We hire out lifting equipment to glazing contractors from six depots. They need a self-propelled vacuum lifter with a powered head, so that one person can fetch, carry and set heavy panes that now take a crane or a gang.

1. Lift panes of up to 800 kg at 1.15 m ahead of the front axle, 500 kg at 1.85 m and 300 kg at 2.55 m.
2. Take panes upright from a rack, with their centre 1.2 m above the floor, and flat from a low stack. Set them upright with their centre 4.0 m up, and hold them flat overhead.
3. Grip panes from 1.4 x 1.0 m upwards.
4. Turn the pane to any angle in its own plane. For the last adjustment, move it at least 80 mm sideways and 120 mm up and down without driving.
5. Drive on level floors with the pane held. After any single failure in the vacuum system, the grip must still be twice the load (EN 13155).
6. Pass through an opening 1.1 m wide when empty, after simple preparation by hand.
7. Weigh no more than 2,500 kg, the payload of our trailers.
8. Travel at 3.5 km/h or more and climb a 10% ramp empty.
9. Make no exhaust. Handle ten panes between overnight charges from a 230 V socket, each with about three minutes of powered movement and 100 m of driving.
10. Let the operator stand clear of the pane, and stop any move that would overload the machine.
11. Work on wet building sites.
12. We expect to buy 60 a year. The factory cost should stay below 45,000 euros. Our depots have hand tools, a press and a lathe, and must be able to replace whatever wears.

# The design

**What tips it, and what holds it down**

The three load points ask for 920, 925 and 765 kg m about the front axle. The machine must also drive with the pane, in a body that fits a 1.1 m opening.

I weigh front legs against a counterbalance. Legs about 0.5 m ahead of the axle could replace the counterweights, but they would have to be lifted for every move, and the pane is carried while driving. So the machine is counterbalanced. Ten side plates (329 kg at 1.71 m behind the axle) and six rear plates (281 kg at 2.07 m) give about 1,140 kg m. The rest of the chassis with its batteries (an estimated 1,030 kg at 0.85 m) outweighs boom and head (650 kg, 0.42 m ahead at the 500 kg point) by about 600 kg m. So some 1,740 kg m stand against the load's 925, and about as much against the 1,080 of an 800 kg pane at 1.35 m, which the rack asks for.

The cost aim settles the weights: 40 mm mild steel plates, flame cut and hung on M20 rods. Lead would be more compact but dearer.

**Driving and steering in a narrow body**

A bought 4 kW transaxle drives the front wheels. On a 10% ramp, the empty machine needs 2.2 kN for the slope and about 0.4 kN for rolling. That is about 305 N m a wheel, against 380 rated.

Two rear wheels turn together on one kingpin, ±80°. With a 1,760 mm wheelbase, the turning centre lies 310 mm from the middle of the front axle, under one of the front tyres. An estimated 11 kN on the rear tyres needs about 0.4 kN m to scrub round; the steering drive gives 1.2.

The price is a narrow rear support. Two hand-swung outriggers therefore carry rollers 11.5 mm above the floor, which catch a sideways lean. Their 50 x 50 x 5 arms yield at about 5 kN at the roller (3.8 kN m over 0.73 m), so they are catchers and not jacks.

**Reaching 4 m without a long nose**

A fixed boom long enough for the height would hold its pane about 2.0 m ahead of the axle when level, where only 300 kg is allowed. The boom therefore telescopes, by 1,250 mm. With an upper stroke of 500 mm, an upright pane would get only 2.46 m ahead, about 90 mm short of the 300 kg point; 600 mm takes it to 2.56 m.

One stage could do it, but fully out its guide pads would be 170 mm apart. With strokes of 650 and 600 mm, the first stage keeps 770 mm between pads. With 300 kg on the level boom, the load's 8.1 kN m then puts 10.5 kN on the tail pad instead of 48.

Each section is two folded 8 mm S355 half shells, seam welded on the neutral axis. This suits sixty a year and gives 10 mm between sections. Acetal pads of 9 mm with 0.6 mm shims leave 0.4 mm of play.

The tip section works hardest with 800 kg at 1.35 m and only the upper stage out. The load then hangs 1.76 m beyond the middle section's mouth pad: 13.8 kN m over 106 cm³ is 130 MPa. The head's own weight brings this to an estimated 170 MPa, against a yield of 355.

**Lifting the boom**

The column leans back, which puts the pivot 1,545 mm behind the front axle. Two 63 mm cylinders give 56 kN each at 180 bar. Fully down, their lever is 370 mm, so they give 41.5 kN m. The worst permitted load asks 800 x 9.81 x 2.895 m = 22.7 kN m, and boom and head add about 11.

**A head that sets the pane**

- **Side shift, ±50 mm.** Two 40 mm rods stand 240 mm apart. The pane hangs 1.11 m ahead of them, which puts 36 kN on each rod and about 235 MPa of bending in it when centred and up to about 380 at full shift. The rods are therefore tempered 42CrMo4 (yield at least 650), ground and chromed. Friction asks roughly 12 kN; the cylinder gives 26.5.
- **Tilt, 135°.** A cylinder acting directly on a lever would lose 60% of its leverage at both ends and need about 550 mm of stroke. A rocker and link need 400. The pane asks up to 6.8 kN m and the head about 1; with the head tilted 70° down, the cylinder gives about 9.4 before friction and is rated at 8.4.
- **Side turn, ±90°.** The pane's centre lies 487 mm from this axis. With the head pointing straight up and then turned 90° aside, it asks 3.8 kN m, plus the head's share. A heavy slewing drive gives 4.8.
- **Fine lift, ±75 mm.** Weight and guide friction ask about 17 kN; the cylinder gives 35.
- **Rotation, endless.** The drive's 1,200 N m allows the full pane to be gripped 150 mm off centre.

The steering and rotation drives are the same bought unit. All three slewing drives have self-locking worms, and the cylinders have holding valves.

**Gripping glass twice over**

Each of the two 660 x 890 mm pads has an inner and an outer chamber of 0.27 m², measured to the middle of the foam. One vacuum circuit holds both inner chambers, the other both outer ones. Each has its own pump, check valve and reservoir.

At 60 kPa, one circuit pulls 0.53 m² x 60 kPa = 32 kN. At a friction of 0.5 that holds 16 kN, 2.0 times an upright 800 kg pane (7.85 kN). Pads of 500 x 850 mm would be easier to place, but with 0.375 m² a circuit they would hold only 1.4 times the pane, and it could drop. The larger pads leave only some 17 mm at each end of the smallest pane. A factor of 2 needs 0.52 m², and even they give only about 0.53 m². Handbook friction for wet glass, 0.2 to 0.3, would leave 0.8 to 1.2 times the pane, so the friction on wet glass must be measured before the size is fixed.

The pads move along the beam from 705 to 1,575 mm apart. Each rocks on a central spigot and is held by four sprung posts. The glass lands on rubber strips, not on metal.

**Plate, bar and bought drives**

At sixty a year, patterns and dies would be hard to pay back. The frames are mostly 12 mm S355, laser cut, welded and then bored in line, so that welding distortion doesn't reach the pin seats. Most hinge pins are 25 or 40 mm and run in pressed bronze bushes, which a depot can renew. Covers are 2 mm sheet. Transaxle, slewing drives, cylinders, valves, pumps and all electrics but the control board are bought.

**Power, hoses and stopping**

Two 12 V, 150 Ah batteries store 3.6 kWh. Each pane takes about 180 Wh for the hydraulics (3.6 kW for three minutes) and 25 Wh of driving, so ten take about 2.1 kWh before the vacuum pumps.

Hoses rise in sealed ducts beside the column and pass close to the boom's pivot, so that lifting bends them and doesn't pull them. An energy chain follows the telescope.

The operator works by radio. Pressures locked in the lift cylinders give the load moment; angle and stroke sensors give the reach. The controller stops moves that would pass the load limits. The emergency stop opens the main contactor but leaves the vacuum on.

**Building and servicing**

The chassis is welded, bored, painted and bushed first. Axles, steering and equipment follow, then weights and outriggers. The boom sections are nested on the bench and pinned to the column. Shift carriage, head, beam and pads come next, and covers and the removable pane posts last. Mouth pads unscrew from outside and have 3 mm to wear.

**Check against the brief**

1. Load points: reach met; an upright pane gets up to 2.56 m ahead. Lift force: met. Stability is to be proved by a tipping test.
2. Rack: met. With the boom retracted, an upright pane 1.2 m up is 1.31 m ahead of the axle. With only four rear plates and a limit of 1.15 m, 800 kg could be held upright only from about 2.0 m up. The other two plates (94 kg x 2.15 m = 202 kg m) cover the further 800 x 0.20 m = 160 kg m, so the controller allows 800 kg at 1.35 m, as the reach grows a little during the lift and with thicker panes. Low stack: at 800 kg, met only for panes up to 2.0 m from front to back; deeper ones would meet the nose within the permitted reach. Do you lift 800 kg panes that measure more both ways? Height: met, 4.5 m. Overhead: met; with the boom at 45° or more, the 45° of upward tilt lays the pane flat.
3. Smallest pane: met; the pads cover 1,365 x 890 mm at their closest.
4. Rotation and adjustment: met, endless, 100 mm and 150 mm, if the full load is gripped within 150 mm of centre.
5. Driving with the pane: to be tested, once the force of a sideways lean is worked out against the outriggers' 5 kN. Grip with one circuit lost: not shown at 800 kg; 2.0 leaves no margin on the assumed friction of 0.5. Wet glass: missed at handbook friction. It needs extra pads for heavy panes (larger ones wouldn't fit the smallest pane) or a support under the pane's edge, neither in the model yet, and then a test.
6. Width: met at 966 mm, with outriggers folded, post screws wound back and the beam upright.
7. Mass: met, 2,295 kg.
8. Speed: met, 4 km/h. Ramp: met on torque (about 305 N m a wheel) and on grip, which asks a friction of about 0.25 at the front tyres.
9. No exhaust: met. Ten panes a charge: to be tested, after working out the vacuum pumps' use and the batteries' capacity at 150 A, which is below the rated one.
10. Radio control: met; the receiver is on board, and the matching hand transmitter is bought with it. Overload stop: to be tested.
11. Wet sites: open for the grip (point 5); the rest is to be tested.
12. Cost: not costed, so the 45,000 euros aren't shown; a priced parts list is needed before release. Plate weights, welded frames, shared pins and bought drives serve it. Depot repair: met for pressed bushes and mouth pads; for the tail pads, the boom sections must be drawn out.

One more weak spot is tilt. With the boom at 70° and the head fully down, a full pane asks about 7.9 kN m, and the cylinder gives about 8.0 before friction, so it is likely to fall short. At 70° down, about 7.8 against the rated 8.4 is tight too. Either the cylinder must grow, or the controller must bar the lowest tilt with a full pane while the boom is steep (a low stack needs that tilt with the boom about level). Both positions need a load test.

design.py (build123d, millimetres) builds the pieces and their assembly, and ends with product, the parts list, where each made piece names the folder of its shop programs. Part 1 of 5:

FILE: design.py
"""Self-propelled glazing robot, 800 kg: welded chassis, three-section boom, powered head, two vacuum pads."""

import functools
from math import acos, asin, atan2, cos, degrees, dist, radians, sin, tan

from build123d import *


X, Y, Z, HERE, SIDES = Vector(1, 0, 0), Vector(0, 1, 0), Vector(0, 0, 1), Location(), (-1, 1)
PLATE, SKIN, WALL = 12, 2, 8  # frame plate, cover sheet, boom wall

LIFT, LIFT_RANGE = 57.5, (-15, 70)
STROKE_1, STROKE_2 = 650, 600
SHIFT, SHIFT_TRAVEL = -20, 50
TILT_RANGE = (-90, 45)
TURN, TURN_RANGE = -2, 90
RAISE, RAISE_TRAVEL = 50, 75
STEER_RANGE = 80

# ---- Chassis: x to the machine's left, y backward from the front axle
HALF_WIDTH, BODY, NOSE_Y, WHEELBASE = 440, 330, -295, 1760
FRONT_R, REAR_R = 230, 205
FLOOR_Z, FLOOR_T, SILL_W, SILL_TOP = 100, 20, 50, 200
FLOOR_TOP = FLOOR_Z + FLOOR_T
RAIL_X, AXLE_SHIM, BULKHEAD_Y, FRAME_T, COLUMN_BRACE = 232, 2, 260, 6, (1200, 654)
FRAME_IN = BODY - SKIN - FRAME_T
CROWN_X, CROWN_Z, CROWN_DROP, LIP_Z = 160, 735, 45, 662
HOOD = [(540, CROWN_Z - SKIN), (-97, 578), (NOSE_Y, 478)]  # inside of the crown, back to front
PIVOT, LEAN = (1545, 1190), 15
COLUMN_X, COLUMN_R = 62, 88
RAM_X, RAM_BASE, EYE_W = 135, (1273, 840), 53
LUG_GAP = (EYE_W + 1 + PLATE) / 2  # middle of an eye to the middle of its lug
SADDLE = RAM_X + LUG_GAP + PLATE / 2
TAIL_X, TAIL_Z, TAIL_END, STEER_Z = 124, (440, 685), 1946, 870
WEIGHT_T, SIDE_WEIGHTS, REAR_WEIGHTS = 40, 5, 6
WEIGHT_RODS, WEIGHT_STUDS = [(1660, 582), (1875, 582)], [(-75, 540), (75, 540)]
SHACKLE_X, SHACKLE_AT = 232, (NOSE_Y - 30, 222)
OUTRIGGER, OUTRIGGER_SPAN, LOCK_R, ARM_DROP, ROLLER_R = (385, 480), 2468, 50, 6, 50
ARM_ROOT, ARM_Z, ROLLER_Z, HINGE_MID = 85, 144, 61.5, (FLOOR_Z + SILL_TOP) / 2
FORK_OUT = OUTRIGGER_SPAN / 2 - OUTRIGGER[0] - 8
FORK_IN = FORK_OUT - 56
POST, POST_KNEE, POST_LEAN, POST_ARM, STEADY_AT, POST_CLAMP = (375, 300), 925, 40, 405, 325, 330
STEADY_ROD, STEADY_OUT, STEADY_BACK, STEADY_ON = 250, 185, 98, 3
DOOR, HINGE_Z, LATCHES = (600, 1215, 203, 495), (250, 450), [(635, 252), (635, 435)]
HINGE = (-BODY - 6, DOOR[1] + 1.5)
LOUVRE, LOUVRE_PITCH = (70, 14, 6), (110, 30)
WINDOW, ISOLATOR, STOP_BUTTON, INLET = (900, 1120, 560, 640), (1200, 590), (1200, 590), (1110, 590)
GAUGES, KEY_SWITCH = [(940, 600), (1005, 600)], (1080, 600)
VENT = (345, 540, 202, 610)
ALARM, AERIAL, ALARM_SPAN, AERIAL_SPAN = (85, 1845), (-85, 1845), 80, 70  # on the steering plate

# ---- Equipment bay
SHELF_Z, SHELF_Y, SHELF_T, LEDGE, EARTH = 513, (700, 1190), 5, (25, 20), (1250, 515)
BATTERY, BATTERY_Y, TRAY_T, CLAMP_Y = (485, 170, 240), (720, 890), 4, (610, 995)
BATTERY_TOP = SILL_TOP + TRAY_T + BATTERY[2]
PUMPS, TANKS, PACK, BANK = [(-115, 335), (115, 335)], [(-115, 505), (115, 505)], (0, 1105), (148, 1280)
INVERTER, CHARGER, CONTACTOR, FUSE = (-130, 790), (150, 775), (-150, 950), (-150, 1080)
BOARD, BOARD_SIZE, RECEIVER = (135, 975), (200, 130), (190, 1135)
SHELF_SLOTS = [(-40, 950), (-40, 1040)]
DUCT_SEAL_Z, STEER_HOLE, GROMMET = -450, (-114, -375), 60  # this and the lanes in the column's coordinates
BOOM_HOSES, RAM_HOSES, STEER_HOSES = [[(x, y) for y in (55, 20, -10)] for x in (100, 120)], [(RAM_X + 10 * s, -50) for s in SIDES], [(-130, 30), (-114, 30)]
TUBE_LANES, BOOM_BUS, STEER_BUS, REACH_BUS = [(-101, -62), (-89, -62)], (140, 20), (-95, 20), (-135, -20)
LOAD_BUSES, TAIL_LEADS = [(-105, -30), (100, -50)], [(-100, 45), (-100, 60)]
PLUGS = {  # on the board: x, front (-1) or rear (1) edge, poles
    "supply": (-68, -1, 4), "right pump": (-42, -1, 2), "left pump": (-24, -1, 2), "right vacuum": (2, -1, 4), "left vacuum": (28, -1, 4), "inverter": (51, -1, 4), "load": (74, -1, 4),
    "stop chain": (-78, 1, 2), "alarm": (-63, 1, 2), "starter": (-48, 1, 2), "valves": (-13, 1, 12), "receiver": (26, 1, 4), "steering": (49, 1, 4), "boom": (72, 1, 4),
}

# ---- Boom: x along it from the pivot, y to the left, z up; the sliding sections as retracted
BOOM_Z, BEND_R = 195, 10
BASE, MID, TIP = (166, 210, 32), (130, 174, 26), (94, 138, 18)  # width, height, chamfer
BASE_X, MID_X, TIP_X = (-230, 1410), (-130, 1575), (100, 1700)  # inner ends
RAM_TOP, GUSSET_Z, BELLY_R, LIFTING_EYE, MANIFOLD = (1100, -5), 36, 135, (415, 440), (-45, -25)
MOUTH_PAD, TAIL_PAD, WEAR_T, PAD_HOLES, SHIM, PAD_FLOOR = (100, 62, 4), (100, 46, 4), 9, (70, 28), 0.6, 2.5
SEAM_GROOVE, INSERT_L = (12, 3), 6  # a pad straddles the weld seam and has 3 to wear over its inserts
INNER_COUPLING, UPPER_COUPLING, ROD_FLOAT, ROD_PORTS = (90, 64), (70, 44), 2, 26  # block, rod head
HOSE_GUIDE = (147, 58)  # over the pivot
BASE_PADS, MID_PAD, PAD_COVER, COVER_T = (1350, 1240), 1515, (100, 90, 12), 5
RIM_T, COLLAR_X, RAM_2_Z, RAM_2_X, RAM_2_END = 8, (1272, 1430, 1462), 185, 1521, 1620
GUARD_X, REEL_X, WIRE_X = (430, 1135), 385, 1620
TRAY_X, TRAY_Z, TRAY_ARMS, CHAIN_Y, CHAIN = (-60, 1290), 255, (400, 1090), 235, (130, 50, 62)  # width, height, pitch
CHAIN_ENDS, CHAIN_BEND_X, CHAIN_TOP = (1240, 1440), 850, 450
SOCKET_X, GUIDE_X, GUIDE_Z, GUIDE_L, BRACKET_Y = 1600, 1742, 120, 190, 105
TIP_BANK, HOSE_HOLES, HOSE_Y, HOSE_WAY = (1505, 60), [(44, 1555), (32, 1500), (24, 1450)], 152, (116, -45)

# ---- Head: x forward from the tilt pin, y to the left, z up
TILT_PIN = (2010, -25)
HEAD_W, CHEEK_Y, FACE_X, FACE_T = 165, 74, -188, 25
GUIDES = [(GUIDE_X - TILT_PIN[0], s * GUIDE_Z - TILT_PIN[1]) for s in SIDES]
ROCKER_PIN, ROCKER_ROD, ROCKER_LINK, LINK_PIN, TRUNNION = (-140, 80), (-8, 370), (56, 360), (152, 124), (-256, 394)
BRACE, BRACE_SIZE = (150, 48), 80  # across the yoke, under the link pin
TURN_X, YOKE_Z = 357, (-220, 405)
SLEW_H, WORM_Z, SMALL_WORM, LARGE_WORM, SMALL_RATIO, LARGE_RATIO = 95, 48, 110, 145, 62, 53  # centre distances
FRAME_Z, RODS, MID_LIFT, MOUNT_X = (YOKE_Z[0] + SLEW_H, 399), [(15, -78), (15, 78)], 110, 188
BRIDGE_Z, TILT_SENSOR, SENSOR_SPAN = 83, (200, -60), 64
BEAM, BEAM_L, PAD_X, PAD_STEP = 60, 1700, 642.5, 72.5  # the outermost hole sets the pads 1,575 apart
SPIDER_Z, PAD_Z, PAD, SEAL_W, GROOVE, FOAM = 101, 178, (660, 890, 90), 16, 4, 19
INNER_SEAL = (460, 620, 55)  # parts the pad into two chambers of 0.27 m2
PAD_PORTS, PANE = [(0, 185), (0, 335)], (2800, 1200, 8)
BEARING_RING = (340, 460, 55)
STRIP, SIDE_STRIPS, END_STRIPS = (260, 20, 10), (570, 340), 790  # the pane lands on ring and strips with the foam squeezed 26%

PITCH = {4: 0.7, 5: 0.8, 6: 1, 8: 1.25, 10: 1.5, 12: 1.75, 16: 2, 20: 2.5}
S355, S235, DC01, SHAFT = "structural steel S355", "mild steel S235", "steel DC01", "hardened shaft steel"
ALLOY, EPDM = "alloy steel 42CrMo4", "rubber EPDM"  # the bar is bought quenched and tempered
PURPLE, BLACK, GREY, ZINC = "#8f2a8a paint", "#1d1d20 paint", "#b9bcbc paint", "zinc steel"


# ======== Places
def grid(w, h, x=0, y=0):
    """The corners of a rectangle about (x, y); two points if a side is 0."""
    return sorted({(x + i * w / 2, y + k * h / 2) for i in SIDES for k in SIDES})


def ring(d, count, start=0, x=0, y=0):
    """Points on a bolt circle."""
    return [(x + d / 2 * cos(a), y + d / 2 * sin(a)) for a in (radians(start + 360 * k / count) for k in range(count))]


def facing(point, way, x_dir=None):
    """A place at a point, with its z along a way."""
    return Plane(point, x_dir=x_dir, z_dir=way).location


def on_x(x, points, way=1):
    return [facing((x, *p), X * way, Y) for p in points]


def on_y(y, points, way=1):
    return [facing((p[0], y, p[1]), Y * way, X) for p in points]


def on_z(z, points, way=1):
    return [facing((*p, z), Z * way, X) for p in points]


def outward(on, half, points):
    """Places on both sides, each looking away from the middle."""
    return on(-half, points, -1) + on(half, points)


def radial(point, angle, r):
    """At a radius from a pin of the boom's or head's side view, looking away from it."""
    return [facing((u, 0, v), (u - point[0], 0, v - point[1]), Y) for u, v in ring(2 * r, 1, angle, *point)]


def pair(axis, half):
    return [Pos(axis * s * half) for s in SIDES]


def lifted(places, height):
    return [p * Pos(0, 0, height) for p in places]


def within(frames, places):
    return [f * p for f in frames for p in places]


def lean(z, back):
    """The point (y, z) that lies so far behind the middle of the leaning column."""
    return PIVOT[0] + (z - PIVOT[1]) * tan(radians(LEAN)) + back / cos(radians(LEAN)), z


def swung(point, angle, about=(0, 0)):
    u, v, a = point[0] - about[0], point[1] - about[1], radians(angle)
    return about[0] + u * cos(a) - v * sin(a), about[1] + u * sin(a) + v * cos(a)


def bearing_of(a, b):
    return degrees(atan2(b[1] - a[1], b[0] - a[0]))


def ram_top(lift):
    """The lift cylinders' upper pin (y, z) at a boom angle."""
    along, up = swung(RAM_TOP, lift)
    return PIVOT[0] - along, PIVOT[1] + up


def tilt_length(tilt):
    """Trunnion to rod eye at a tilt angle, through link and rocker."""
    pin, arm, link = swung(LINK_PIN, tilt), dist(ROCKER_PIN, ROCKER_LINK), dist(ROCKER_LINK, LINK_PIN)
    gap = dist(ROCKER_PIN, pin)
    angle = bearing_of(ROCKER_PIN, pin) + degrees(acos((arm**2 + gap**2 - link**2) / (2 * arm * gap)))
    return dist(TRUNNION, swung(ROCKER_ROD, angle - bearing_of(ROCKER_PIN, ROCKER_LINK), ROCKER_PIN))


RAM_SHUT, RAM_NOW, RAM_OPEN = (dist(RAM_BASE, ram_top(a)) for a in (LIFT_RANGE[0], LIFT, LIFT_RANGE[1]))
TILT_OPEN, TILT_NOW, TILT_SHUT = (tilt_length(a) for a in (TILT_RANGE[0], 0, TILT_RANGE[1]))

COLUMN = Pos(0, *PIVOT) * Rot(-LEAN, 0, 0)
BOOM = Pos(0, *PIVOT) * Rot(0, 0, -90) * Rot(0, -LIFT, 0)
TIP_FRAME = BOOM * Pos(STROKE_1 + STROKE_2, 0, BOOM_Z)
HEAD = TIP_FRAME * Pos(TILT_PIN[0], SHIFT, TILT_PIN[1])
TURNED = HEAD * Pos(TURN_X, 0, 0) * Rot(0, 0, TURN)
SLIDE = TURNED * Pos(0, 0, MID_LIFT + RAISE)
TILT_RAM = HEAD * facing((TRUNNION[0], 0, TRUNNION[1]), (ROCKER_ROD[0] - TRUNNION[0], 0, ROCKER_ROD[1] - TRUNNION[1]), Y)
STEER_DRIVE = facing((0, WHEELBASE, STEER_Z), -Z, X)
TURN_DRIVE = facing((TURN_X, 0, YOKE_Z[0]), Z, Y)
SPIN_DRIVE = facing((MOUNT_X, 0, 0), X, -Z)
LEANING = Pos(0, 0, ARM_Z) * Rot(0, ARM_DROP, 0) * Pos(0, 0, -HINGE_MID)  # an outrigger's hinge is square to its arm, so the roller rises to 94 as it folds
UPRIGHT = LEANING.inverse()
POST_ARM_AT = Pos(0, 0, POST_KNEE) * Rot(POST_LEAN, 0, 0)
LEFT_RIGHT = (("right", -1), ("left", 1))

FRAMES = {  # where each body's own coordinates lie
    "chassis": HERE,
    "steering": Pos(0, WHEELBASE, 0),
    "steering worm": STEER_DRIVE,
    "door": HERE,
    **{f"latch {k + 1}": facing((-BODY, *p), -X, -Y) for k, p in enumerate(LATCHES)},
    **{f"{n} front wheel": facing((0, 0, FRONT_R), X * s, Z) for n, s in LEFT_RIGHT},
    **{f"{n} rear wheel": facing((0, WHEELBASE, REAR_R), X * s, Z) for n, s in LEFT_RIGHT},
    **{f"{n} {b}": facing((s * OUTRIGGER[0], OUTRIGGER[1], 0), Z, X * s) * LEANING for n, s in LEFT_RIGHT for b in ("outrigger", "lock pin")},
    **{f"{n} shackle": Pos(s * SHACKLE_X, *SHACKLE_AT) for n, s in LEFT_RIGHT},
    **{f"{n} steady screw": Pos(s * POST[0], POST[1] - 1, 0) for n, s in LEFT_RIGHT},
    **{f"{n} lift {b}": facing((s * RAM_X, *RAM_BASE), Vector(0, *ram_top(LIFT)) - Vector(0, *RAM_BASE), X) for n, s in LEFT_RIGHT for b in ("barrel", "rod")},
    "boom": BOOM,
    "middle section": BOOM * Pos(STROKE_1, 0, BOOM_Z),
    "tip section": TIP_FRAME,
    **dict.fromkeys(("shift carriage", "rocker", "link", "yoke"), HEAD),
    "tilt barrel": TILT_RAM,
    "tilt rod": TILT_RAM,
    "turn worm": HEAD * TURN_DRIVE,
    "turning frame": TURNED,
    "lift carriage": SLIDE,
    "rotation worm": SLIDE * SPIN_DRIVE,
    "beam": SLIDE * facing((MOUNT_X + SLEW_H, 0, 0), X, Y),
}

# ---- Hole patterns
AXLE_BOLTS, FRONT_STUDS, REAR_STUDS = grid(124, 90, 0, FRONT_R), ring(101.6, 4, 45), ring(124, 4, 45)
NOSE_SCREWS = [(140 * k, 268) for k in range(-2, 3)]
LIP_SCREWS = [(600 + 210 * k, 673) for k in range(5)]
PANEL_SCREWS = [(570, z) for z in (240, 430, 620)] + [lean(z, 62) for z in (240, 370, 500, 630)]
SKIRT_SCREWS, VENT_SCREWS = [(300, 450), (300, 580), (480, 645)], grid(165, 340, (VENT[0] + VENT[1]) / 2, (VENT[2] + VENT[3]) / 2)
SHELF_SCREWS, DASH_SCREWS = grid(2 * FRAME_IN - LEDGE[0], 440, 0, sum(SHELF_Y) / 2), grid(230, 124, (WINDOW[0] + WINDOW[1]) / 2, 593)
TRAY_SCREWS, CLAMP_RODS = grid(2 * BODY - SILL_W, 200, 0, sum(BATTERY_Y) / 2), [(0, y) for y in CLAMP_Y]
PUMP_FEET, TANK_FEET, PACK_FEET, BANK_FEET = grid(176, 0), grid(0, 184), grid(200, 206), grid(120, 0)
FLOOR_SCREWS = [(x + u, y + v) for spots, feet in ((PUMPS, PUMP_FEET), (TANKS, TANK_FEET), ([PACK], PACK_FEET), ([BANK], BANK_FEET)) for x, y in spots for u, v in feet]
SHELF_UNITS = {INVERTER: 200, CHARGER: 260, CONTACTOR: 90, FUSE: 110, RECEIVER: 130, BOARD: 262}  # spans of their feet
SHELF_FEET = [p for (x, y), span in SHELF_UNITS.items() for p in grid(span, 0, x, y)]
BOARD_HOLES = grid(BOARD_SIZE[0] - 12, BOARD_SIZE[1] - 12) + [(-13, -59), (43, 49)]  # the last two bear the push on plugs and fuses
HOUSING_SCREWS, STEER_PLATE_SCREWS = ring(126, 4, 45), [(s * TAIL_X, y) for s in SIDES for y in (1735, 1800, 1865)]
STEER_SENSOR_SCREWS, RADAR_SCREWS = grid(SENSOR_SPAN, 0, 0, WHEELBASE), grid(60, 0, 0, 1876)
SIGNAL_SCREWS, TILT_SENSOR_SCREWS = grid(0, ALARM_SPAN, *ALARM) + grid(0, AERIAL_SPAN, *AERIAL), grid(SENSOR_SPAN, 0, *TILT_SENSOR)
SLEW_BASE_HOLES, SLEW_RING_HOLES, MOTOR_HOLES = ring(150, 8, 22.5), ring(110, 6), grid(68, 68)
TURN_BASE_HOLES, TURN_RING_HOLES, TURN_DOWELS = ring(150, 12, 15), ring(120, 6), ring(120, 2, 30)
FLANGE_HOLES, SHIFT_HOLES, STUB_HOLES, SLEW_DOWELS = grid(84, 44), grid(58, 58), ring(48, 3, 90), ring(150, 2)
INNER_HOLES, UPPER_HOLES = (grid(size - 20, size - 20) for size, _ in (INNER_COUPLING, UPPER_COUPLING))
GUARD_SCREWS = [(x, s * 42) for x in (460, 780, 1105) for s in SIDES]
REEL_SCREWS, MANIFOLD_SCREWS, VALVE_SCREWS = grid(0, 84, REEL_X), grid(100, 0, MANIFOLD[0]), grid(0, 110, 0, 345)
VALVE_PORTS = grid(0, 50, 0, 345)
CHAIN_SCREWS = [grid(0, 80, x + 20, CHAIN_Y) for x in CHAIN_ENDS]
TRAY_BOLTS = [(x, CHAIN_Y + s * 30) for x in TRAY_ARMS for s in SIDES]
BRACKET_SCREWS, TIP_BANK_SCREWS = grid(44, 60, 1650, 20), grid(194, 0, *TIP_BANK)
HOLDING_SCREWS, FOOT_SCREWS, UNION_SCREWS = grid(84, 0, TURN_X), grid(0, 28), grid(0, 84)
BEAM_BOLTS, SPACER_BOLTS = [(x, 0) for x in (-200, -100, 100, 200)], grid(60, 220)
PAD_POSTS, PAD_HUB_SCREWS, SLEEVE_SCREWS = grid(284, 200), ring(110, 4, 45), grid(110, 0)


# ======== Sketch and feature helpers
def lobe(x, y, r):
    """A round boss about (x, y), as one corner of an outline."""
    return x, y, 0, r


def outline(*corners):
    """A face through corners: (x, y) sharp, (x, y, r) rounded, or a lobe."""
    rows = [(Vector(c[0], c[1]), *(*c[2:], 0, 0)[:2]) for c in corners]
    if sum(a[0].cross(b[0]).Z for a, b in zip(rows, rows[1:] + rows[:1])) < 0:
        rows.reverse()
    runs = []
    for (a, _, ra), (b, _, rb) in zip(rows, rows[1:] + rows[:1]):
        out = (b - a).normalized().rotate(Axis.Z, -90 + degrees(asin((ra - rb) / (b - a).length)))
        runs.append((a + out * ra, b + out * rb))
    bends = []
    for (p, r, boss), (a, b), (c, d) in zip(rows, runs[-1:] + runs, runs):
        come, go = (b - a).normalized(), (d - c).normalized()
        angle = atan2(come.cross(go).Z, come.dot(go))
        if boss:
            bends.append((b, p + (b - p).rotate(Axis.Z, degrees(angle) % 360 / 2), c))
        elif r:
            cut = r * tan(abs(angle) / 2)
            bends.append((p - come * cut, p + (go - come).normalized() * (r / cos(angle / 2) - r), p + go * cut))
        else:
            bends.append((p,))
    edges = []
    for bend, then in zip(bends, bends[1:] + bends[:1]):
        edges += [Edge.make_three_point_arc(*bend)] if len(bend) == 3 else []
        edges += [Edge.make_line(bend[-1], then[0])] if (bend[-1] - then[0]).length > 1e-6 else []
    return Face(Wire(edges))


def rect(x0, x1, y0, y1, r=0):
    return outline((x0, y0, r), (x1, y0, r), (x1, y1, r), (x0, y1, r))


def oblong(w, h, r=0, x=0, y=0):
    return rect(x - w / 2, x + w / 2, y - h / 2, y + h / 2, r)


def slot(w, h, x, y):
    return outline(*(lobe(*p, h / 2) for p in grid(w - h, 0, x, y)))


def mirrored(*half):
    """Corners on the +x side, followed by their images."""
    return [*half, *((-c[0], *c[1:]) for c in reversed(half) if c[0])]


def folded(t, r, *line):
    """The section of a bent sheet: one face runs along the line, the metal lies on its left, r is the inside radius."""
    points = [Vector(*p) for p in line]
    ways = [(b - a).normalized() for a, b in zip(points, points[1:])]
    near, far = [], []
    for p, come, go in zip(points, ways[:1] + ways, ways + ways[-1:]):
        turn, q = come.cross(go).Z, p + Z.cross(come + go) * (t / (1 + come.dot(go)))
        radii = (0, 0) if abs(turn) < 1e-9 else (r + t, r) if turn > 0 else (r, r + t)
        near.append((p.X, p.Y, radii[0]))
        far.append((q.X, q.Y, radii[1]))
    return outline(*near, *far[::-1])


def cut(*faces):
    add(list(faces), mode=Mode.SUBTRACT)


def holes(d, points):
    with Locations(*points):
        Circle(d / 2, mode=Mode.SUBTRACT)


def turned(*profile, at=HERE, mode=Mode.ADD):
    """Revolves (radius, z) corners about z."""
    revolve(at * (Plane.XZ * outline(*profile)), Axis.Z.located(at), mode=mode)


def studs(d, height, places, mode=Mode.ADD):
    with Locations(*places):
        Cylinder(d / 2, height, align=(Align.CENTER, Align.CENTER, Align.MIN), mode=mode)


def drill(d, depth, places):
    studs(d, depth, lifted(places, -depth), Mode.SUBTRACT)


def tap_blind(d, depth, places, deeper=0):
    """A thread, and its core hole three pitches deeper with the drill's point; a grease way runs on deeper."""
    core, end = round(d - PITCH[d] + 0.01, 1) / 2, -depth - 3 * PITCH[d] - deeper
    for at in places:
        turned((0, 0), (d / 2, 0), (d / 2, -depth), (core, -depth), (core, end), (0, end - 0.6 * core), at=at, mode=Mode.SUBTRACT)


def countersink(d, depth, places):
    """For ISO 10642 heads."""
    head, shank = 1.12 * d + 0.1, 0.55 * d
    for at in places:
        turned((0, 0), (head, 0), (shank, shank - head), (shank, -depth), (0, -depth), at=at, mode=Mode.SUBTRACT)


def block(x0, x1, y0, y1, z0, z1, r=0, mode=Mode.ADD):
    extrude(Pos(0, 0, z0) * rect(x0, x1, y0, y1, r), z1 - z0, dir=Z, mode=mode)


def box_tube(w, h, wall, z0, z1):
    extrude(Pos(0, 0, z0) * (oblong(w, h, 2 * wall) - oblong(w - 2 * wall, h - 2 * wall, wall)), z1 - z0, dir=Z)


def louvres(centres):
    """Punched hoods that open downward."""
    (l, w, h), foot = LOUVRE, -LOUVRE[1] / 2
    slope = Solid.extrude(Plane.YZ.offset(-l / 2) * outline((foot, 0), (-foot, 0), (foot, h)), X * l)
    ends = Solid.extrude(Plane.XZ.offset(foot) * outline((-l / 2, 0), (l / 2, 0), (l / 2 - h, h), (h - l / 2, h)), Y * -w)
    hood = (slope & ends).solid()
    add([Pos(*c, SKIN) * hood for c in centres])
    add([Pos(*c, 0) * hood for c in centres], mode=Mode.SUBTRACT)


def louvre_field(columns, rows, x, y):
    return [(x + (i - (columns - 1) / 2) * LOUVRE_PITCH[0], y + k * LOUVRE_PITCH[1]) for i in range(columns) for k in range(rows)]


def threads(d, depth, places, male=False, pitch=None):
    ends = [(p.position, (p * Pos(0, 0, -depth)).position) for p in places]
    return [{"male": male, "d": d, "pitch": pitch or PITCH[d], "from": list(a), "to": list(b)} for a, b in ends]


# ======== The list of pieces
PIECES = {}


def listed(entry):
    def register(build):
        name = build.__name__.removeprefix("make_").replace("_", " ").capitalize()
        PIECES[name] = entry if "bought" in entry else {"folder": build.__name__.removeprefix("make_"), **entry}

        @functools.cache
        @functools.wraps(build)
        def piece():
            shape = build()
            shape.label = name
            return shape

        return piece

    return register


def made(material=S355, finish=PURPLE, **more):
    return listed({"material": material, "finish": finish, **more})


def bought(what, kg, finish=BLACK, material="steel", **more):
    return listed({"bought": what, "grams": round(1000 * kg), "finish": finish, "material": material, **more})


# ---- Standard fasteners
HEXAGON = {6: (10, 4), 8: (13, 5.3), 10: (16, 6.4), 12: (18, 7.5), 20: (30, 12.5)}  # across flats, head height
SOCKET = {4: 3, 5: 4, 6: 5, 8: 6, 10: 8, 12: 10}
STANDARDS = {"Cap screw": "ISO4762", "Hex bolt": "ISO4017", "Button screw": "ISO7380", "Countersunk screw": "ISO10642", "Set screw": "ISO4026", "Threaded rod": "ROD"}


def hexagon(across, z0, z1, mode=Mode.ADD):
    extrude(Pos(0, 0, z0) * outline(*ring(across / cos(radians(30)), 6)), z1 - z0, dir=Z, mode=mode)


def standard(shape, name, code):
    shape.label = name
    PIECES[name] = {"bought": code, "finish": ZINC}
    return shape


@functools.cache
def make_screw(kind, d, length):
    r, tip = d / 2, [(0, -length), (0.4 * d, -length), (d / 2, 0.1 * d - length)]
    cap = {4: 3.5, 5: 4.25, 6: 5, 8: 6.5, 10: 8, 12: 9}.get(d)
    head = {
        "Cap screw": lambda: [(r, 0), (cap, 0), (cap, d), (0, d)],
        "Button screw": lambda: [(r, 0), (0.875 * d, 0), (0.875 * d, 0.12 * d), (0.42 * d, 0.55 * d), (0, 0.55 * d)],
        "Countersunk screw": lambda: [(r, -0.62 * d), (1.12 * d, 0), (0, 0)],
    }.get(kind, lambda: [(r, 0), (0, 0)])()
    with BuildPart() as part:
        turned(*tip, *head)
        if kind == "Hex bolt":
            hexagon(HEXAGON[d][0], 0, HEXAGON[d][1])
        elif kind != "Threaded rod":
            key = SOCKET[d] if kind == "Cap screw" else 0.5 * d if kind == "Set screw" else SOCKET[d] * 0.75
            hexagon(key, head[-1][1] - 0.4 * d, head[-1][1], Mode.SUBTRACT)
    return standard(part.part, f"{kind} M{d}x{length}", f"{STANDARDS[kind]} M{d}x{length}")


@functools.cache
def make_nut(d):
    across, (body, whole) = HEXAGON[d][0], {6: (5.2, 7), 8: (6.8, 9.2), 10: (8.4, 11.4), 12: (10.8, 14.4), 20: (18, 24)}[d]
    with BuildPart() as part:
        hexagon(across, 0, body)
        turned((0, body), (0.47 * across, body), (0.4 * across, whole), (0, whole))
        Hole(d / 2)
    return standard(part.part, f"Nut M{d}", f"ISO7040 M{d}")


@functools.cache
def make_washer(d):
    bore, outside, t = {6: (6.4, 12, 1.6), 10: (10.5, 20, 2), 16: (17, 30, 3), 20: (21, 37, 3)}[d]
    with BuildPart() as part:
        turned((bore / 2, 0), (outside / 2, 0), (outside / 2, t), (bore / 2, t))
    return standard(part.part, f"Washer M{d}", f"ISO7089 M{d}")


@functools.cache
def make_standoff():
    with BuildPart() as part:
        turned((2, 0), (3.55, 0), (3.55, 12), (2, 12))
    return standard(part.part, "Standoff", "STANDOFF M4x12")


@functools.cache
def make_insert():
    with BuildPart() as part:
        turned((3, -INSERT_L), (3.5, -INSERT_L), (3.5, 0), (3, 0))
    return standard(part.part, "Insert", f"INSERT M6x{INSERT_L}")


@functools.cache
def make_dowel():
    with BuildPart() as part:
        turned((0, 0), (4, 0), (5, 1), (5, 23), (4, 24), (0, 24))
    return standard(part.part, "Dowel", "ISO2338 10x24")


@functools.cache
def make_magnet():
    return standard(sleeve(10, 0, 3), "Magnet", "MAGNET 10x3")


cap_screw, hex_bolt, button_screw, sunk_screw, set_screw, threaded_rod = (functools.partial(make_screw, kind) for kind in STANDARDS)


# ======== Pins, bushes and bosses
CAP_T, FLANGE_T, PIN_PLAY, BUSH_PRESS = 8, 4, 0.06, 0.08
BUSHES = {25: (32, 20), 40: (48, 35)}  # bore: seat, length
HINGE_BOSS_D, GUIDE_TUBE_D, ROCKER_BOSS_D = 70, 65, 50
LONG_BUSH, COLLAR_T, STUB_GREASE_WAY = 40, 14, 22


def pin(d, length, tapped=True):
    """Ground to f7, with a lead-in and an M10 for the end cap at each end."""
    r, end = (d - PIN_PLAY) / 2, length / 2
    with BuildPart() as part:
        turned((0, -end), (r - 1, -end), (r, 1 - end), (r, end - 1), (r - 1, end), (0, end))
        if tapped:
            tap_blind(10, 20, outward(on_z, end, [(0, 0)]))
    return part.part


def pin_cap(d):
    with BuildPart() as part:
        turned((0, 0), (d / 2, 0), (d / 2, CAP_T - 1), (d / 2 - 1, CAP_T), (0, CAP_T))
        countersink(10, CAP_T, [Pos(0, 0, CAP_T)])
    return part.part


def bush(d, length=None):
    """The bore is 0.06 over, and closes to size as the bush is pressed in."""
    seat, length, r = BUSHES[d][0], length or BUSHES[d][1], d / 2 + 0.03
    out = (seat + BUSH_PRESS) / 2
    with BuildPart() as part:
        turned((r, -length), (out - 0.6, -length), (out, 1.5 - length), (out, 0), (d / 2 + 8, 0), (d / 2 + 8, FLANGE_T), (r + 0.6, FLANGE_T), (r, FLANGE_T - 0.6))
    return part.part


def boss(outside, length, d, bush_length=None):
    """A tube with a seat for a bush at each end; the room between them is filled through a grease nipple."""
    seat, deep, end = BUSHES[d][0] / 2, (bush_length or BUSHES[d][1]) + 2, length / 2
    half = [(outside / 2, end - 1), (outside / 2 - 1, end), (seat + 0.6, end), (seat, end - 0.6), (seat, end - deep), (d / 2 + 2.5, end - deep)]
    with BuildPart() as part:
        turned(*half, *((r, -z) for r, z in half[::-1]))
        drill(6, outside / 2, on_x(outside / 2, [(0, 0)]))
    return part.part


def sleeve(outside, bore, length):
    with BuildPart() as part:
        with BuildSketch():
            Circle(outside / 2)
            if bore:
                Circle(bore / 2, mode=Mode.SUBTRACT)
        extrude(amount=length)
    return part.part


def pin_tube(length):
    """A seat for a 25 pin, with the set screw that keeps the pin from turning."""
    with BuildPart() as part:
        add(sleeve(50, 25, length))
        drill(8, 25, on_x(-25, [(0, length / 2)], -1))
    return part.part


PIVOT_HALF, ROCKER_HALF, CHEEK_HALF = BASE[0] / 2 + 32, LUG_GAP + PLATE / 2, CHEEK_Y + PLATE / 2
PIVOT_BOSS, TILT_BOSS, ROCKER_BOSS = (inner - FLANGE_T - 0.5 for inner in (BASE[0] / 2, HEAD_W - PLATE, CHEEK_Y - PLATE / 2))


@made(ALLOY, "chrome")
def make_pivot_pin():
    return pin(40, 2 * PIVOT_HALF)


@made(ALLOY, "chrome")
def make_head_rod():
    """Tilt pin, and the two guide rods of the side shift."""
    return pin(40, 2 * HEAD_W)


@made(SHAFT, "chrome")
def make_lift_guide():
    return pin(40, FRAME_Z[1] - FRAME_Z[0], tapped=False)


@made(ALLOY, "chrome")
def make_ram_pin():
    return pin(25, 2 * SADDLE)


@made(ALLOY, "chrome")
def make_link_pin():
    return pin(25, 2 * HEAD_W)


@made(ALLOY, "chrome")
def make_rocker_pin():
    return pin(25, 2 * (CHEEK_HALF + COLLAR_T))


@made(ALLOY, "chrome")
def make_eye_pin():
    return pin(25, 2 * ROCKER_HALF)


@made(SHAFT, "chrome")
def make_outrigger_pin():
    return pin(25, SILL_TOP - FLOOR_Z)


@made(ALLOY, ZINC)
def make_stub_pin():
    """The tilt cylinder's trunnions, and the top pivot of the side turn."""
    r = (25 - PIN_PLAY) / 2
    with BuildPart() as part:
        turned((0, -34), (r - 1, -34), (r, -33), (r, 0), (35, 0), (35, 7), (34, 8), (0, 8))
        drill(9, 8, on_z(8, STUB_HOLES))
        tap_blind(6, 8, [Pos(0, 0, 8)], STUB_GREASE_WAY)
        drill(3, 26, on_x(13, [(0, -STUB_GREASE_WAY)]))
    return part.part


@made("steel C45", ZINC)
def make_small_cap():
    return pin_cap(40)


@made("steel C45", ZINC)
def make_large_cap():
    return pin_cap(50)


@made("phosphor bronze", "bronze")
def make_small_bush():
    return bush(25)


@made("phosphor bronze", "bronze")
def make_long_bush():
    """For the rocker, which carries the cylinder's and the link's forces together."""
    return bush(25, LONG_BUSH)


@made("phosphor bronze", "bronze")
def make_large_bush():
    return bush(40)


# ======== Chassis weldment
@made(threads=threads(8, FLOOR_T, on_z(FLOOR_TOP, CLAMP_RODS)))
def make_floor():
    with BuildPart() as part:
        with BuildSketch(Plane.XY.offset(FLOOR_Z)):
            add(rect(SILL_W - BODY, BODY - SILL_W, BULKHEAD_Y, lean(FLOOR_Z, COLUMN_R)[0]))
            holes(8, FLOOR_SCREWS + CLAMP_RODS)
        extrude(amount=FLOOR_T)
    return part.part


@made()
def make_sill():
    with BuildPart() as part:
        with BuildSketch(Plane.YZ):
            add(outline((BULKHEAD_Y, FLOOR_Z), lean(FLOOR_Z, COLUMN_R), lean(SILL_TOP, COLUMN_R), (BULKHEAD_Y, SILL_TOP)))
        extrude(amount=SILL_W / 2, both=True)
        tap_blind(8, 16, on_z(SILL_TOP, {(0, y) for _, y in TRAY_SCREWS}))
    return part.part


@made()
def make_axle_rail():
    front, notch = NOSE_Y + PLATE, 43
    with BuildPart() as part:
        with BuildSketch(Plane.YZ):
            add(outline((front, 130), (-notch, 130), (-notch, FRONT_R + notch, 40), (notch, FRONT_R + notch, 40), (notch, FLOOR_TOP), lean(FLOOR_TOP, COLUMN_R), lean(SILL_TOP, COLUMN_R), (480, SILL_TOP, 60), (BULKHEAD_Y + 20, 380), (-130, 380, 60), (front, 275)))
            holes(13.5, AXLE_BOLTS)
        extrude(amount=PLATE / 2, both=True)
    return part.part


@made(S235, ZINC)
def make_axle_shim():  # takes up the play between transaxle and rail, in the thickness that fits
    with BuildPart() as part:
        with BuildSketch(Plane.YZ):
            add(oblong(156, 124, 12, 0, FRONT_R))
            cut(rect(-43, 43, 0, FRONT_R + 43, 40))
            holes(13.5, AXLE_BOLTS)
        extrude(amount=AXLE_SHIM / 2, both=True)
    return part.part


@made()
def make_bulkhead():
    gap = PLATE / 2 + 0.15
    with BuildPart() as part:
        with BuildSketch(Plane.XZ.offset(-BULKHEAD_Y)):
            add(outline(*mirrored((BODY, FLOOR_Z), (BODY, SILL_TOP), (FRAME_IN, SILL_TOP), (FRAME_IN, 605, 5))))
            cut(*(rect(s * RAIL_X - gap, s * RAIL_X + gap, 0, 380) for s in SIDES), rect(-190, 190, 400, 560, 40))
        extrude(amount=PLATE)
    return part.part


@made()
def make_rear_wall():
    """In the column's own coordinates; its top closes the saddle."""
    with BuildPart() as part:
        with BuildSketch(Plane.XZ.offset(-COLUMN_R - PLATE)):
            add(outline(*mirrored((BODY - SKIN, -1101), (BODY - SKIN, -503), (SADDLE, -460), (SADDLE, -320, 10), (COLUMN_X + 15, -250))))
            holes(GROMMET, [STEER_HOLE])  # for the steering hoses
        extrude(amount=PLATE)
    return part.part


@made()
def make_side_frame():
    top, front = 683, BULKHEAD_Y - PLATE
    with BuildPart() as part:
        with BuildSketch(Plane.YZ):
            add(outline((front, SILL_TOP), (DOOR[0] + 10, SILL_TOP), (DOOR[0] + 10, DOOR[3] - 10, 5), (DOOR[1] - 10, DOOR[3] - 10, 5), (DOOR[1] - 10, SILL_TOP), lean(SILL_TOP, COLUMN_R), lean(top, COLUMN_R), (HOOD[0][0], top), (front, 610)))
            cut(rect(VENT[0] + 35, VENT[1] - 35, 250, 590, 15), rect(DOOR[0] + 10, 1380, 545, 642, 15))
            holes(6, LIP_SCREWS + PANEL_SCREWS + SKIRT_SCREWS + VENT_SCREWS + DASH_SCREWS + [EARTH])
        extrude(amount=FRAME_T / 2, both=True)
    return part.part


@made(S235)
def make_shelf_ledge():
    top = SHELF_Z - SHELF_T
    with BuildPart() as part:
        block(-LEDGE[0] / 2, LEDGE[0] / 2, *SHELF_Y, top - LEDGE[1], top)
        drill(6, LEDGE[1], on_z(top, {(0, y) for _, y in SHELF_SCREWS}))
    return part.part


@made()
def make_column_brace():  # with the floor, it passes the boom's moment to the side frames in its own plane
    front, z = COLUMN_BRACE
    with BuildPart() as part:
        with BuildSketch(Plane.XY.offset(z)):
            add(rect(-FRAME_IN, FRAME_IN, front, lean(z, COLUMN_R)[0]))
            cut(rect(PLATE - SADDLE, SADDLE - PLATE, lean(z, -COLUMN_R)[0], WHEELBASE, 20))
        extrude(amount=PLATE)
    return part.part


@made()
def make_bumper():
    with BuildPart() as part:
        with BuildSketch(Plane.XZ.offset(-NOSE_Y - PLATE)):
            add(rect(-HALF_WIDTH, HALF_WIDTH, 125, 278, 4))
            holes(6, NOSE_SCREWS)
        extrude(amount=PLATE)
    return part.part


@made()
def make_shackle_lug():
    with BuildPart() as part:
        with BuildSketch(Plane.YZ):
            add(outline((NOSE_Y, SHACKLE_AT[1] - 45), (NOSE_Y, SHACKLE_AT[1] + 27), lobe(*SHACKLE_AT, 21)))
            holes(17, [SHACKLE_AT])
        extrude(amount=10, both=True)
    return part.part


@made()
def make_column_side():
    with BuildPart() as part:
        with BuildSketch(Plane.YZ):
            add(outline(lean(FLOOR_TOP, -COLUMN_R), lean(FLOOR_TOP, COLUMN_R), lobe(*PIVOT, COLUMN_R)))
            holes(HINGE_BOSS_D + 0.3, [PIVOT])
        extrude(amount=PLATE / 2, both=True)
    return part.part


def column_web(foot):
    with BuildPart() as part:
        with BuildSketch(Plane.XZ):
            add(rect(PLATE / 2 - COLUMN_X, COLUMN_X - PLATE / 2, foot, -60))
            cut(slot(70, 36, 0, -170))
        extrude(amount=PLATE / 2, both=True)
    return part.part


@made()
def make_column_front():
    return column_web((FLOOR_TOP - PIVOT[1] - (COLUMN_R - PLATE) * sin(radians(LEAN))) / cos(radians(LEAN)))


@made()
def make_column_back():
    return column_web(-330)


@made()
def make_pivot_boss():
    return boss(HINGE_BOSS_D, 2 * PIVOT_BOSS, 40)


@made()
def make_saddle_plate():
    with BuildPart() as part:
        with BuildSketch(Plane.XZ.offset(COLUMN_R)):
            add(outline(*mirrored((SADDLE - PLATE, -530), (SADDLE - PLATE, -340), (COLUMN_X + 10, -270, 10))))
            cut(slot(100, 40, 0, -440))
        extrude(amount=PLATE)
    return part.part


@made()
def make_saddle_cheek():
    front = -COLUMN_R - PLATE
    with BuildPart() as part:
        with BuildSketch(Plane.YZ):
            add(outline(lean(705, front), lean(705, COLUMN_R), lean(850, COLUMN_R), lean(890, front), lobe(*RAM_BASE, 40), (*lean(745, front), 20)))
            holes(25, [RAM_BASE])
        extrude(amount=PLATE / 2, both=True)
        drill(8, 40, on_y(RAM_BASE[0] - 40, [(0, RAM_BASE[1])], -1))  # the pin's set screw
    return part.part


@made()
def make_saddle_lug():
    with BuildPart() as part:
        with BuildSketch(Plane.YZ):
            add(outline(lean(755, -COLUMN_R - PLATE), lean(890, -COLUMN_R - PLATE), lobe(*RAM_BASE, 40)))
            holes(25, [RAM_BASE])
        extrude(amount=PLATE / 2, both=True)
    return part.part


@made()
def make_tail_side():
    """Carries the kingpin decks and the weights; its tab is the steering drive's stand."""
    back, (low, high), end = COLUMN_R + PLATE, TAIL_Z, TAIL_END - FLOOR_T
    with BuildPart() as part:
        with BuildSketch(Plane.YZ):
            add(outline(lean(230, back), (1535, low, 20), (end, low), (end, high), (1890, high, 10), (1890, STEER_Z), (1712, STEER_Z), (1712, high, 10), lean(high, back)))
            cut(rect(1755, 1850, 725, 825, 25))
            holes(22, WEIGHT_RODS)
        extrude(amount=PLATE / 2, both=True)
        tap_blind(8, 20, on_z(STEER_Z, {(0, y) for _, y in STEER_PLATE_SCREWS}))
    return part.part


def deck(z):
    with BuildPart() as part:
        with BuildSketch(Plane.XY.offset(z)):
            add(rect(PLATE / 2 - TAIL_X, TAIL_X - PLATE / 2, lean(z + PLATE, COLUMN_R + PLATE)[0], TAIL_END - FLOOR_T))
            holes(100, [(0, WHEELBASE)])
            holes(10, [(x, y + WHEELBASE) for x, y in HOUSING_SCREWS])
        extrude(amount=PLATE)
    return part.part


@made()
def make_lower_deck():
    return deck(TAIL_Z[0])


@made()
def make_upper_deck():
    return deck(TAIL_Z[1] - PLATE)


@made()
def make_tail_end():
    with BuildPart() as part:
        with BuildSketch(Plane.XZ.offset(-TAIL_END)):
            add(rect(-TAIL_X - PLATE / 2, TAIL_X + PLATE / 2, *TAIL_Z))
            holes(20, WEIGHT_STUDS)
        extrude(amount=FLOOR_T)
    return part.part


@made(S235)
def make_socket_foot():
    with BuildPart() as part:
        box_tube(60, SILL_TOP - FLOOR_Z, 5, -45, 45)
    return part.part


@made(S235)
def make_post_socket():
    with BuildPart() as part:
        box_tube(90, 60, 4, SILL_TOP, 400)
        drill(11, 4, on_y(30, [(0, POST_CLAMP)]))
    return part.part


def hinge_lug(z):
    """About the hinge, x outward; a lock hole for open and one for shut, either way up. Its lower edge meets the sill."""
    root = (BODY - OUTRIGGER[0] - (z - HINGE_MID) * sin(radians(ARM_DROP))) / cos(radians(ARM_DROP))
    with BuildPart() as part:
        with BuildSketch(Plane.XY.offset(z)):
            add(outline((root, -95), lobe(0, -LOCK_R, 26), (74, -48, 10), (74, 48, 10), lobe(0, LOCK_R, 26), (root, 95)))
            holes(25, [(0, 0)])
            holes(17, [(LOCK_R, 0), *grid(0, 2 * LOCK_R)])
        extrude(amount=PLATE)
    return part.part


@made()
def make_outrigger_lug():
    return hinge_lug(FLOOR_Z)


@made()
def make_outrigger_top_lug():
    return hinge_lug(SILL_TOP - PLATE)


@made(S235)
def make_outrigger_stop():
    with BuildPart() as part:
        block(-8, 8, -8, 8, FLOOR_Z + PLATE, SILL_TOP - PLATE)
    return part.part


@made(S235)
def make_outrigger_rest():
    """The folded arm's fork lies against it."""
    with BuildPart() as part:
        block(-10, 10, -25, 25, FLOOR_Z, SILL_TOP)
    return part.part


@made()
def make_roller_guard():
    """Shields the folded outrigger's roller."""
    with BuildPart() as part:
        with BuildSketch(Plane.XZ):
            add(outline((0, FLOOR_Z), (75, FLOOR_Z, 8), (75, SILL_TOP, 8), (0, SILL_TOP)))
            holes(13, [(52, HINGE_MID)])
        extrude(amount=PLATE / 2, both=True)
    return part.part


def duct_seal(side, lanes):
    """Shuts a duct beside the column against rain, and grips what runs through it."""
    with BuildPart() as part:
        with BuildSketch(Plane.XY.offset(DUCT_SEAL_Z)):
            add(rect(side * (COLUMN_X + PLATE / 2), side * (SADDLE - PLATE), -COLUMN_R, COLUMN_R, 5))
            for d, points in lanes.items():
                holes(d, points)
        extrude(amount=8)
    return part.part


@made(EPDM, "black rubber")
def make_left_duct_seal():
    return duct_seal(1, {12: BOOM_HOSES[0] + BOOM_HOSES[1] + RAM_HOSES, 8: [BOOM_BUS], 6: LOAD_BUSES[1:]})


@made(EPDM, "black rubber")
def make_right_duct_seal():
    return duct_seal(-1, {12: STEER_HOSES + [(-x, y) for x, y in RAM_HOSES], 8: TUBE_LANES, 6: [STEER_BUS, REACH_BUS, LOAD_BUSES[0], *TAIL_LEADS]})


# ======== Counterweights
@made(S235, GREY)
def make_side_weight():
    low, high = TAIL_Z
    with BuildPart() as part:
        with BuildSketch(Plane.YZ):
            add(outline((*lean(low, COLUMN_R + PLATE + 8), 8), (TAIL_END - 2, low, 8), (TAIL_END - 2, high, 8), (*lean(high, COLUMN_R + PLATE + 8), 8)))
            cut(slot(130, 50, 1765, 632))
            holes(22, WEIGHT_RODS)
        extrude(amount=WEIGHT_T / 2, both=True)
    return part.part


@made(S235, GREY)
def make_rear_weight():
    with BuildPart() as part:
        with BuildSketch(Plane.XZ):
            add(rect(-BODY, BODY, *TAIL_Z, 8))
            cut(*(slot(130, 50, s * 135, 625) for s in SIDES))
            holes(22, WEIGHT_STUDS)
        extrude(amount=WEIGHT_T / 2, both=True)
    return part.part


# ======== Covers
@made(DC01)
def make_top_cover():
    with BuildPart() as part:
        with BuildSketch(Plane.XZ.offset(-HOOD[0][0] - 2)):
            add(folded(SKIN, 3, *mirrored((BODY, LIP_Z), (BODY, CROWN_Z - CROWN_DROP), (CROWN_X, CROWN_Z))))
        extrude(amount=HOOD[0][0] - 1512)
        slope = CROWN_DROP / (BODY - CROWN_X)
        edge = (SADDLE + 16, CROWN_Z - slope * (SADDLE + 16 - CROWN_X))
        extrude(Plane.XZ.offset(-1300) * outline(*mirrored((edge[0] - 20 * slope, edge[1] - 20), (edge[0] + 20 * slope, edge[1] + 20))), 300, dir=Y, mode=Mode.SUBTRACT)
        drill(6.6, SKIN, outward(on_x, BODY, LIP_SCREWS))
    return part.part


@made(DC01)
def make_hood_crown():
    with BuildPart() as part:
        with BuildSketch(Plane.YZ):
            add(folded(SKIN, 3, *HOOD[::-1]))
        extrude(amount=CROWN_X, both=True)
    return part.part


def facet_plane(k, side):
    """The middle plane of the k-th facet between crown and skirt."""
    start, down = Vector(side * CROWN_X, *HOOD[k]), Vector(0, *HOOD[k + 1]) - Vector(0, *HOOD[k])
    normal = down.cross(Vector(side * (BODY - SKIN - CROWN_X), 0, -CROWN_DROP)).normalized()
    return Plane(start + normal * side * SKIN / 2, x_dir=down, z_dir=normal)


def facet(k):
    corners = [Vector(x, y, z - drop) for x, drop, (y, z) in ((CROWN_X, 0, HOOD[k]), (CROWN_X, 0, HOOD[k + 1]), (BODY - SKIN, CROWN_DROP, HOOD[k + 1]), (BODY - SKIN, CROWN_DROP, HOOD[k]))]
    with BuildPart() as part:
        with BuildSketch():
            add(outline(*(tuple(facet_plane(k, 1).to_local_coords(c))[:2] for c in corners)))
        extrude(amount=SKIN / 2, both=True)
    return part.part


@made(DC01)
def make_long_facet():
    return facet(0)


@made(DC01)
def make_short_facet():
    return facet(1)

@made(DC01)
def make_hood_skirt():
    with BuildPart() as part:
        with BuildSketch(Plane.YZ):
            add(outline(*((y, z - CROWN_DROP) for y, z in HOOD), (NOSE_Y, 280), (0, 280), (0, FRONT_R), (VENT[0] - 2, FRONT_R), (VENT[0] - 2, VENT[3] + 2), (HOOD[0][0], VENT[3] + 2)))
            holes(2 * FRONT_R + 44, [(0, FRONT_R)])
            holes(6.6, SKIRT_SCREWS)
        extrude(amount=SKIN / 2, both=True)
    return part.part


@made(DC01)
def make_hood_nose():
    top = HOOD[-1][1]
    with BuildPart() as part:
        with BuildSketch(Plane.XZ.offset(-NOSE_Y)):
            add(outline(*mirrored((BODY, 256), (BODY, top - CROWN_DROP - 0.5), (CROWN_X, top))))
            holes(6.6, NOSE_SCREWS)
        extrude(amount=SKIN)
    return part.part


PANEL = [(HOOD[0][0] + 2, VENT[2]), lean(VENT[2], COLUMN_R + PLATE), lean(LIP_Z - 2, COLUMN_R + PLATE), (HOOD[0][0] + 2, LIP_Z - 2)]
DOOR_LOUVRES, PANEL_LOUVRES, VENT_LOUVRES = louvre_field(4, 7, -925, 258), louvre_field(3, 8, 820, 258), louvre_field(1, 10, 0, 290)
RIGHT_SKIN, LEFT_SKIN = facing((SKIN - BODY, 0, 0), -X, -Y), facing((BODY - SKIN, 0, 0), X, Y)


@made(DC01)
def make_right_panel():
    with BuildPart() as part:
        with BuildSketch(Plane.YZ.offset(-BODY)):
            add(outline(*PANEL))
            cut(rect(DOOR[0] - 3, DOOR[1] + 3, 0, DOOR[3] + 3, 4), rect(*WINDOW, 5))
            holes(6.6, PANEL_SCREWS)
            holes(22.5, [ISOLATOR])
        extrude(amount=SKIN)
    return part.part


@made(DC01)
def make_battery_door():
    with BuildPart() as part:
        with BuildSketch():
            add(rect(-DOOR[1], -DOOR[0], *DOOR[2:]))
            holes(22.5, [(-y, z) for y, z in LATCHES])
        extrude(amount=SKIN)
        louvres(DOOR_LOUVRES)
    return part.part


@made(DC01)
def make_left_panel():
    with BuildPart() as part:
        with BuildSketch():
            add(outline(*PANEL))
            holes(6.6, PANEL_SCREWS)
            holes(22.5, [STOP_BUTTON, INLET])
        extrude(amount=SKIN)
        louvres(PANEL_LOUVRES)
    return part.part


@made(DC01)
def make_vent_panel():
    middle = (VENT[0] + VENT[1]) / 2
    with BuildPart() as part:
        with BuildSketch():
            add(rect(VENT[0] - middle, VENT[1] - middle, *VENT[2:]))
            holes(6.6, [(y - middle, z) for y, z in VENT_SCREWS])
        extrude(amount=SKIN)
        louvres(VENT_LOUVRES)
    return part.part


@made(DC01, BLACK)
def make_instrument_panel():
    with BuildPart() as part:
        with BuildSketch(Plane.YZ.offset(-FRAME_IN)):
            add(rect(WINDOW[0] - 18, WINDOW[1] + 18, 519, 667, 5))
            holes(6.6, DASH_SCREWS)
            holes(50.5, GAUGES)
            holes(22.5, [KEY_SWITCH])
        extrude(amount=SKIN)
    return part.part


# ======== Equipment bay
@made(S235, BLACK)
def make_battery_tray():
    front, back = BATTERY_Y[0] - BATTERY[1] / 2 - 8, BATTERY_Y[1] + BATTERY[1] / 2 + 8
    with BuildPart() as part:
        with BuildSketch(Plane.YZ):
            add(folded(TRAY_T, 4, (front, SILL_TOP + 40), (front, SILL_TOP), (back, SILL_TOP), (back, SILL_TOP + 40)))
        extrude(amount=FRAME_IN - 7, both=True)
        drill(9, TRAY_T, on_z(SILL_TOP + TRAY_T, TRAY_SCREWS))
    return part.part


@made(S235, BLACK)
def make_battery_stop():
    with BuildPart() as part:
        with BuildSketch(Plane.XY.offset(SILL_TOP + TRAY_T)):
            add(rect(BATTERY[0] / 2 + 0.5, FRAME_IN - 3, -120, 120, 5))
            holes(9, [(x, y - sum(BATTERY_Y) / 2) for x, y in TRAY_SCREWS if x > 0])
        extrude(amount=8)
    return part.part


@made(S235, BLACK)
def make_battery_clamp():
    with BuildPart() as part:
        with BuildSketch(Plane.XY.offset(BATTERY_TOP)):
            add(rect(-25, 25, CLAMP_Y[0] - 14, CLAMP_Y[1] + 14, 5))
            holes(9, CLAMP_RODS)
        extrude(amount=8)
    return part.part


@made(S235, ZINC)
def make_shelf():
    with BuildPart() as part:
        block(3 - FRAME_IN, FRAME_IN - 3, *SHELF_Y, SHELF_Z - SHELF_T, SHELF_Z, 5)
        drill(6.6, SHELF_T, on_z(SHELF_Z, SHELF_SCREWS))
        drill(5, SHELF_T, on_z(SHELF_Z, SHELF_FEET))
        drill(7.1, SHELF_T, on_z(SHELF_Z, [(BOARD[0] + x, BOARD[1] + y) for x, y in BOARD_HOLES]))
        drill(GROMMET, SHELF_T, on_z(SHELF_Z, SHELF_SLOTS))
    return part.part


@made("FR4", "green")
def make_control_board():
    with BuildPart() as part:
        with BuildSketch():
            RectangleRounded(*BOARD_SIZE, 3)
            holes(4.3, BOARD_HOLES)
        extrude(amount=1.6)
    return part.part


@made(DC01, ZINC)
def make_board_cover():
    foot = SHELF_UNITS[BOARD] / 2
    with BuildPart() as part:
        with BuildSketch(Plane.XZ):
            add(folded(SKIN, 3, *mirrored((-foot - 10, 0), (16 - foot, 0), (16 - foot, 55))))
        extrude(amount=BOARD_SIZE[1] / 2 + 5, both=True)
        drill(5.5, SKIN, on_z(SKIN, grid(2 * foot, 0)))
    return part.part


# ======== Steering and rear axle
HOUSING_T, KINGPIN_TOP, SQUARE, SQUARE_Z = 18, 768, 34, 736
SEAL_RISE, HOUSING_GREASE_WAY, STEERING_HUB_L = 10, 27, 37
LOW_BEARING, HIGH_BEARING = TAIL_Z[0] - HOUSING_T, TAIL_Z[1] + HOUSING_T
HUB_X, HUB_FACE, FRONT_FACE = (120, 200), 187, 360
KINGPIN_THREAD = (HIGH_BEARING + SEAL_RISE + 18, 20)  # top, length


@made(ALLOY, GREY, threads=threads(50, KINGPIN_THREAD[1], [Pos(0, 0, KINGPIN_THREAD[0])], True, 1.5))
def make_kingpin():  # a k6 seat for the lower 32010 cone and a g6 one for the upper, which the nut sets
    top, relief = KINGPIN_THREAD[0], KINGPIN_THREAD[0] - KINGPIN_THREAD[1]
    with BuildPart() as part:
        turned((0, REAR_R - 40), (38, REAR_R - 40), (40, REAR_R - 38), (40, REAR_R + 40), (30, REAR_R + 55), (30, LOW_BEARING), (25.01, LOW_BEARING), (25.01, LOW_BEARING + 22), (24.5, LOW_BEARING + 25), (24.5, HIGH_BEARING - 25), (24.99, HIGH_BEARING - 22), (24.99, relief - 5), (23.7, relief - 5), (23.7, relief), (25, relief), (25, top - 1.2), (23.8, top), (22.5, top), (22.5, KINGPIN_TOP - 2), (20.5, KINGPIN_TOP), (0, KINGPIN_TOP))
        drill(45, 80, on_x(40, [(0, REAR_R)]))
        extrude(Pos(0, 0, SQUARE_Z) * (oblong(60, 60) - oblong(SQUARE, SQUARE)), KINGPIN_TOP - SQUARE_Z, dir=Z, mode=Mode.SUBTRACT)  # the steering drive's square
    return part.part


@made(finish=GREY)
def make_rear_axle():
    end = HUB_X[1] - 0.5  # short, so that the cap clamps the inner rings
    half = [(22.4, HUB_X[0] - 1), (21.4, HUB_X[0]), (17.5, HUB_X[0]), (17.5, end - 1), (16.5, end), (0, end)]
    with BuildPart() as part:
        turned(*half, *((r, -z) for r, z in half[::-1]))
        tap_blind(10, 20, outward(on_z, end, [(0, 0)]))
    return part.part


HOUSING_NIPPLE = on_y(75, [(0, -2)])


@made("stainless steel 303", "stainless steel")
def make_seal_sleeve():  # between upper cone and nut; the upper seal runs on it
    with BuildPart() as part:
        turned((25.05, 0), (30, 0), (30, SEAL_RISE - 0.6), (29.4, SEAL_RISE), (25.05, SEAL_RISE))
    return part.part


@made("steel C45", ZINC)
def make_bearing_housing():  # N7 seat for a 32010 cup between a 60 x 85 lip seal and a rim that keeps the grease in
    top, end = SEAL_RISE, -HOUSING_T - PLATE
    with BuildPart() as part:
        turned((43.1, top), (74, top), (75, top - 1), (75, -HOUSING_T), (49.95, -HOUSING_T), (49.95, end + 1), (49, end), (25.5, end), (25.5, -25), (36, -25), (36, -20), (39.985, -20), (39.985, 1.4), (40.6, 2), (42.5, 2), (42.5, top - 0.6))
        drill(11, top + HOUSING_T, on_z(top, HOUSING_SCREWS))
        tap_blind(6, 8, HOUSING_NIPPLE, HOUSING_GREASE_WAY)
    return part.part


@made("steel C45", ZINC)
def make_steering_hub():
    with BuildPart() as part:
        turned((0, 0), (68, 0), (68, PLATE), (35, PLATE), (35, STEERING_HUB_L - 1), (34, STEERING_HUB_L), (0, STEERING_HUB_L))
        drill(11, PLATE, on_z(PLATE, SLEW_RING_HOLES))
        extrude(oblong(SQUARE + 0.1, SQUARE + 0.1), STEERING_HUB_L, dir=Z, mode=Mode.SUBTRACT)
    return part.part
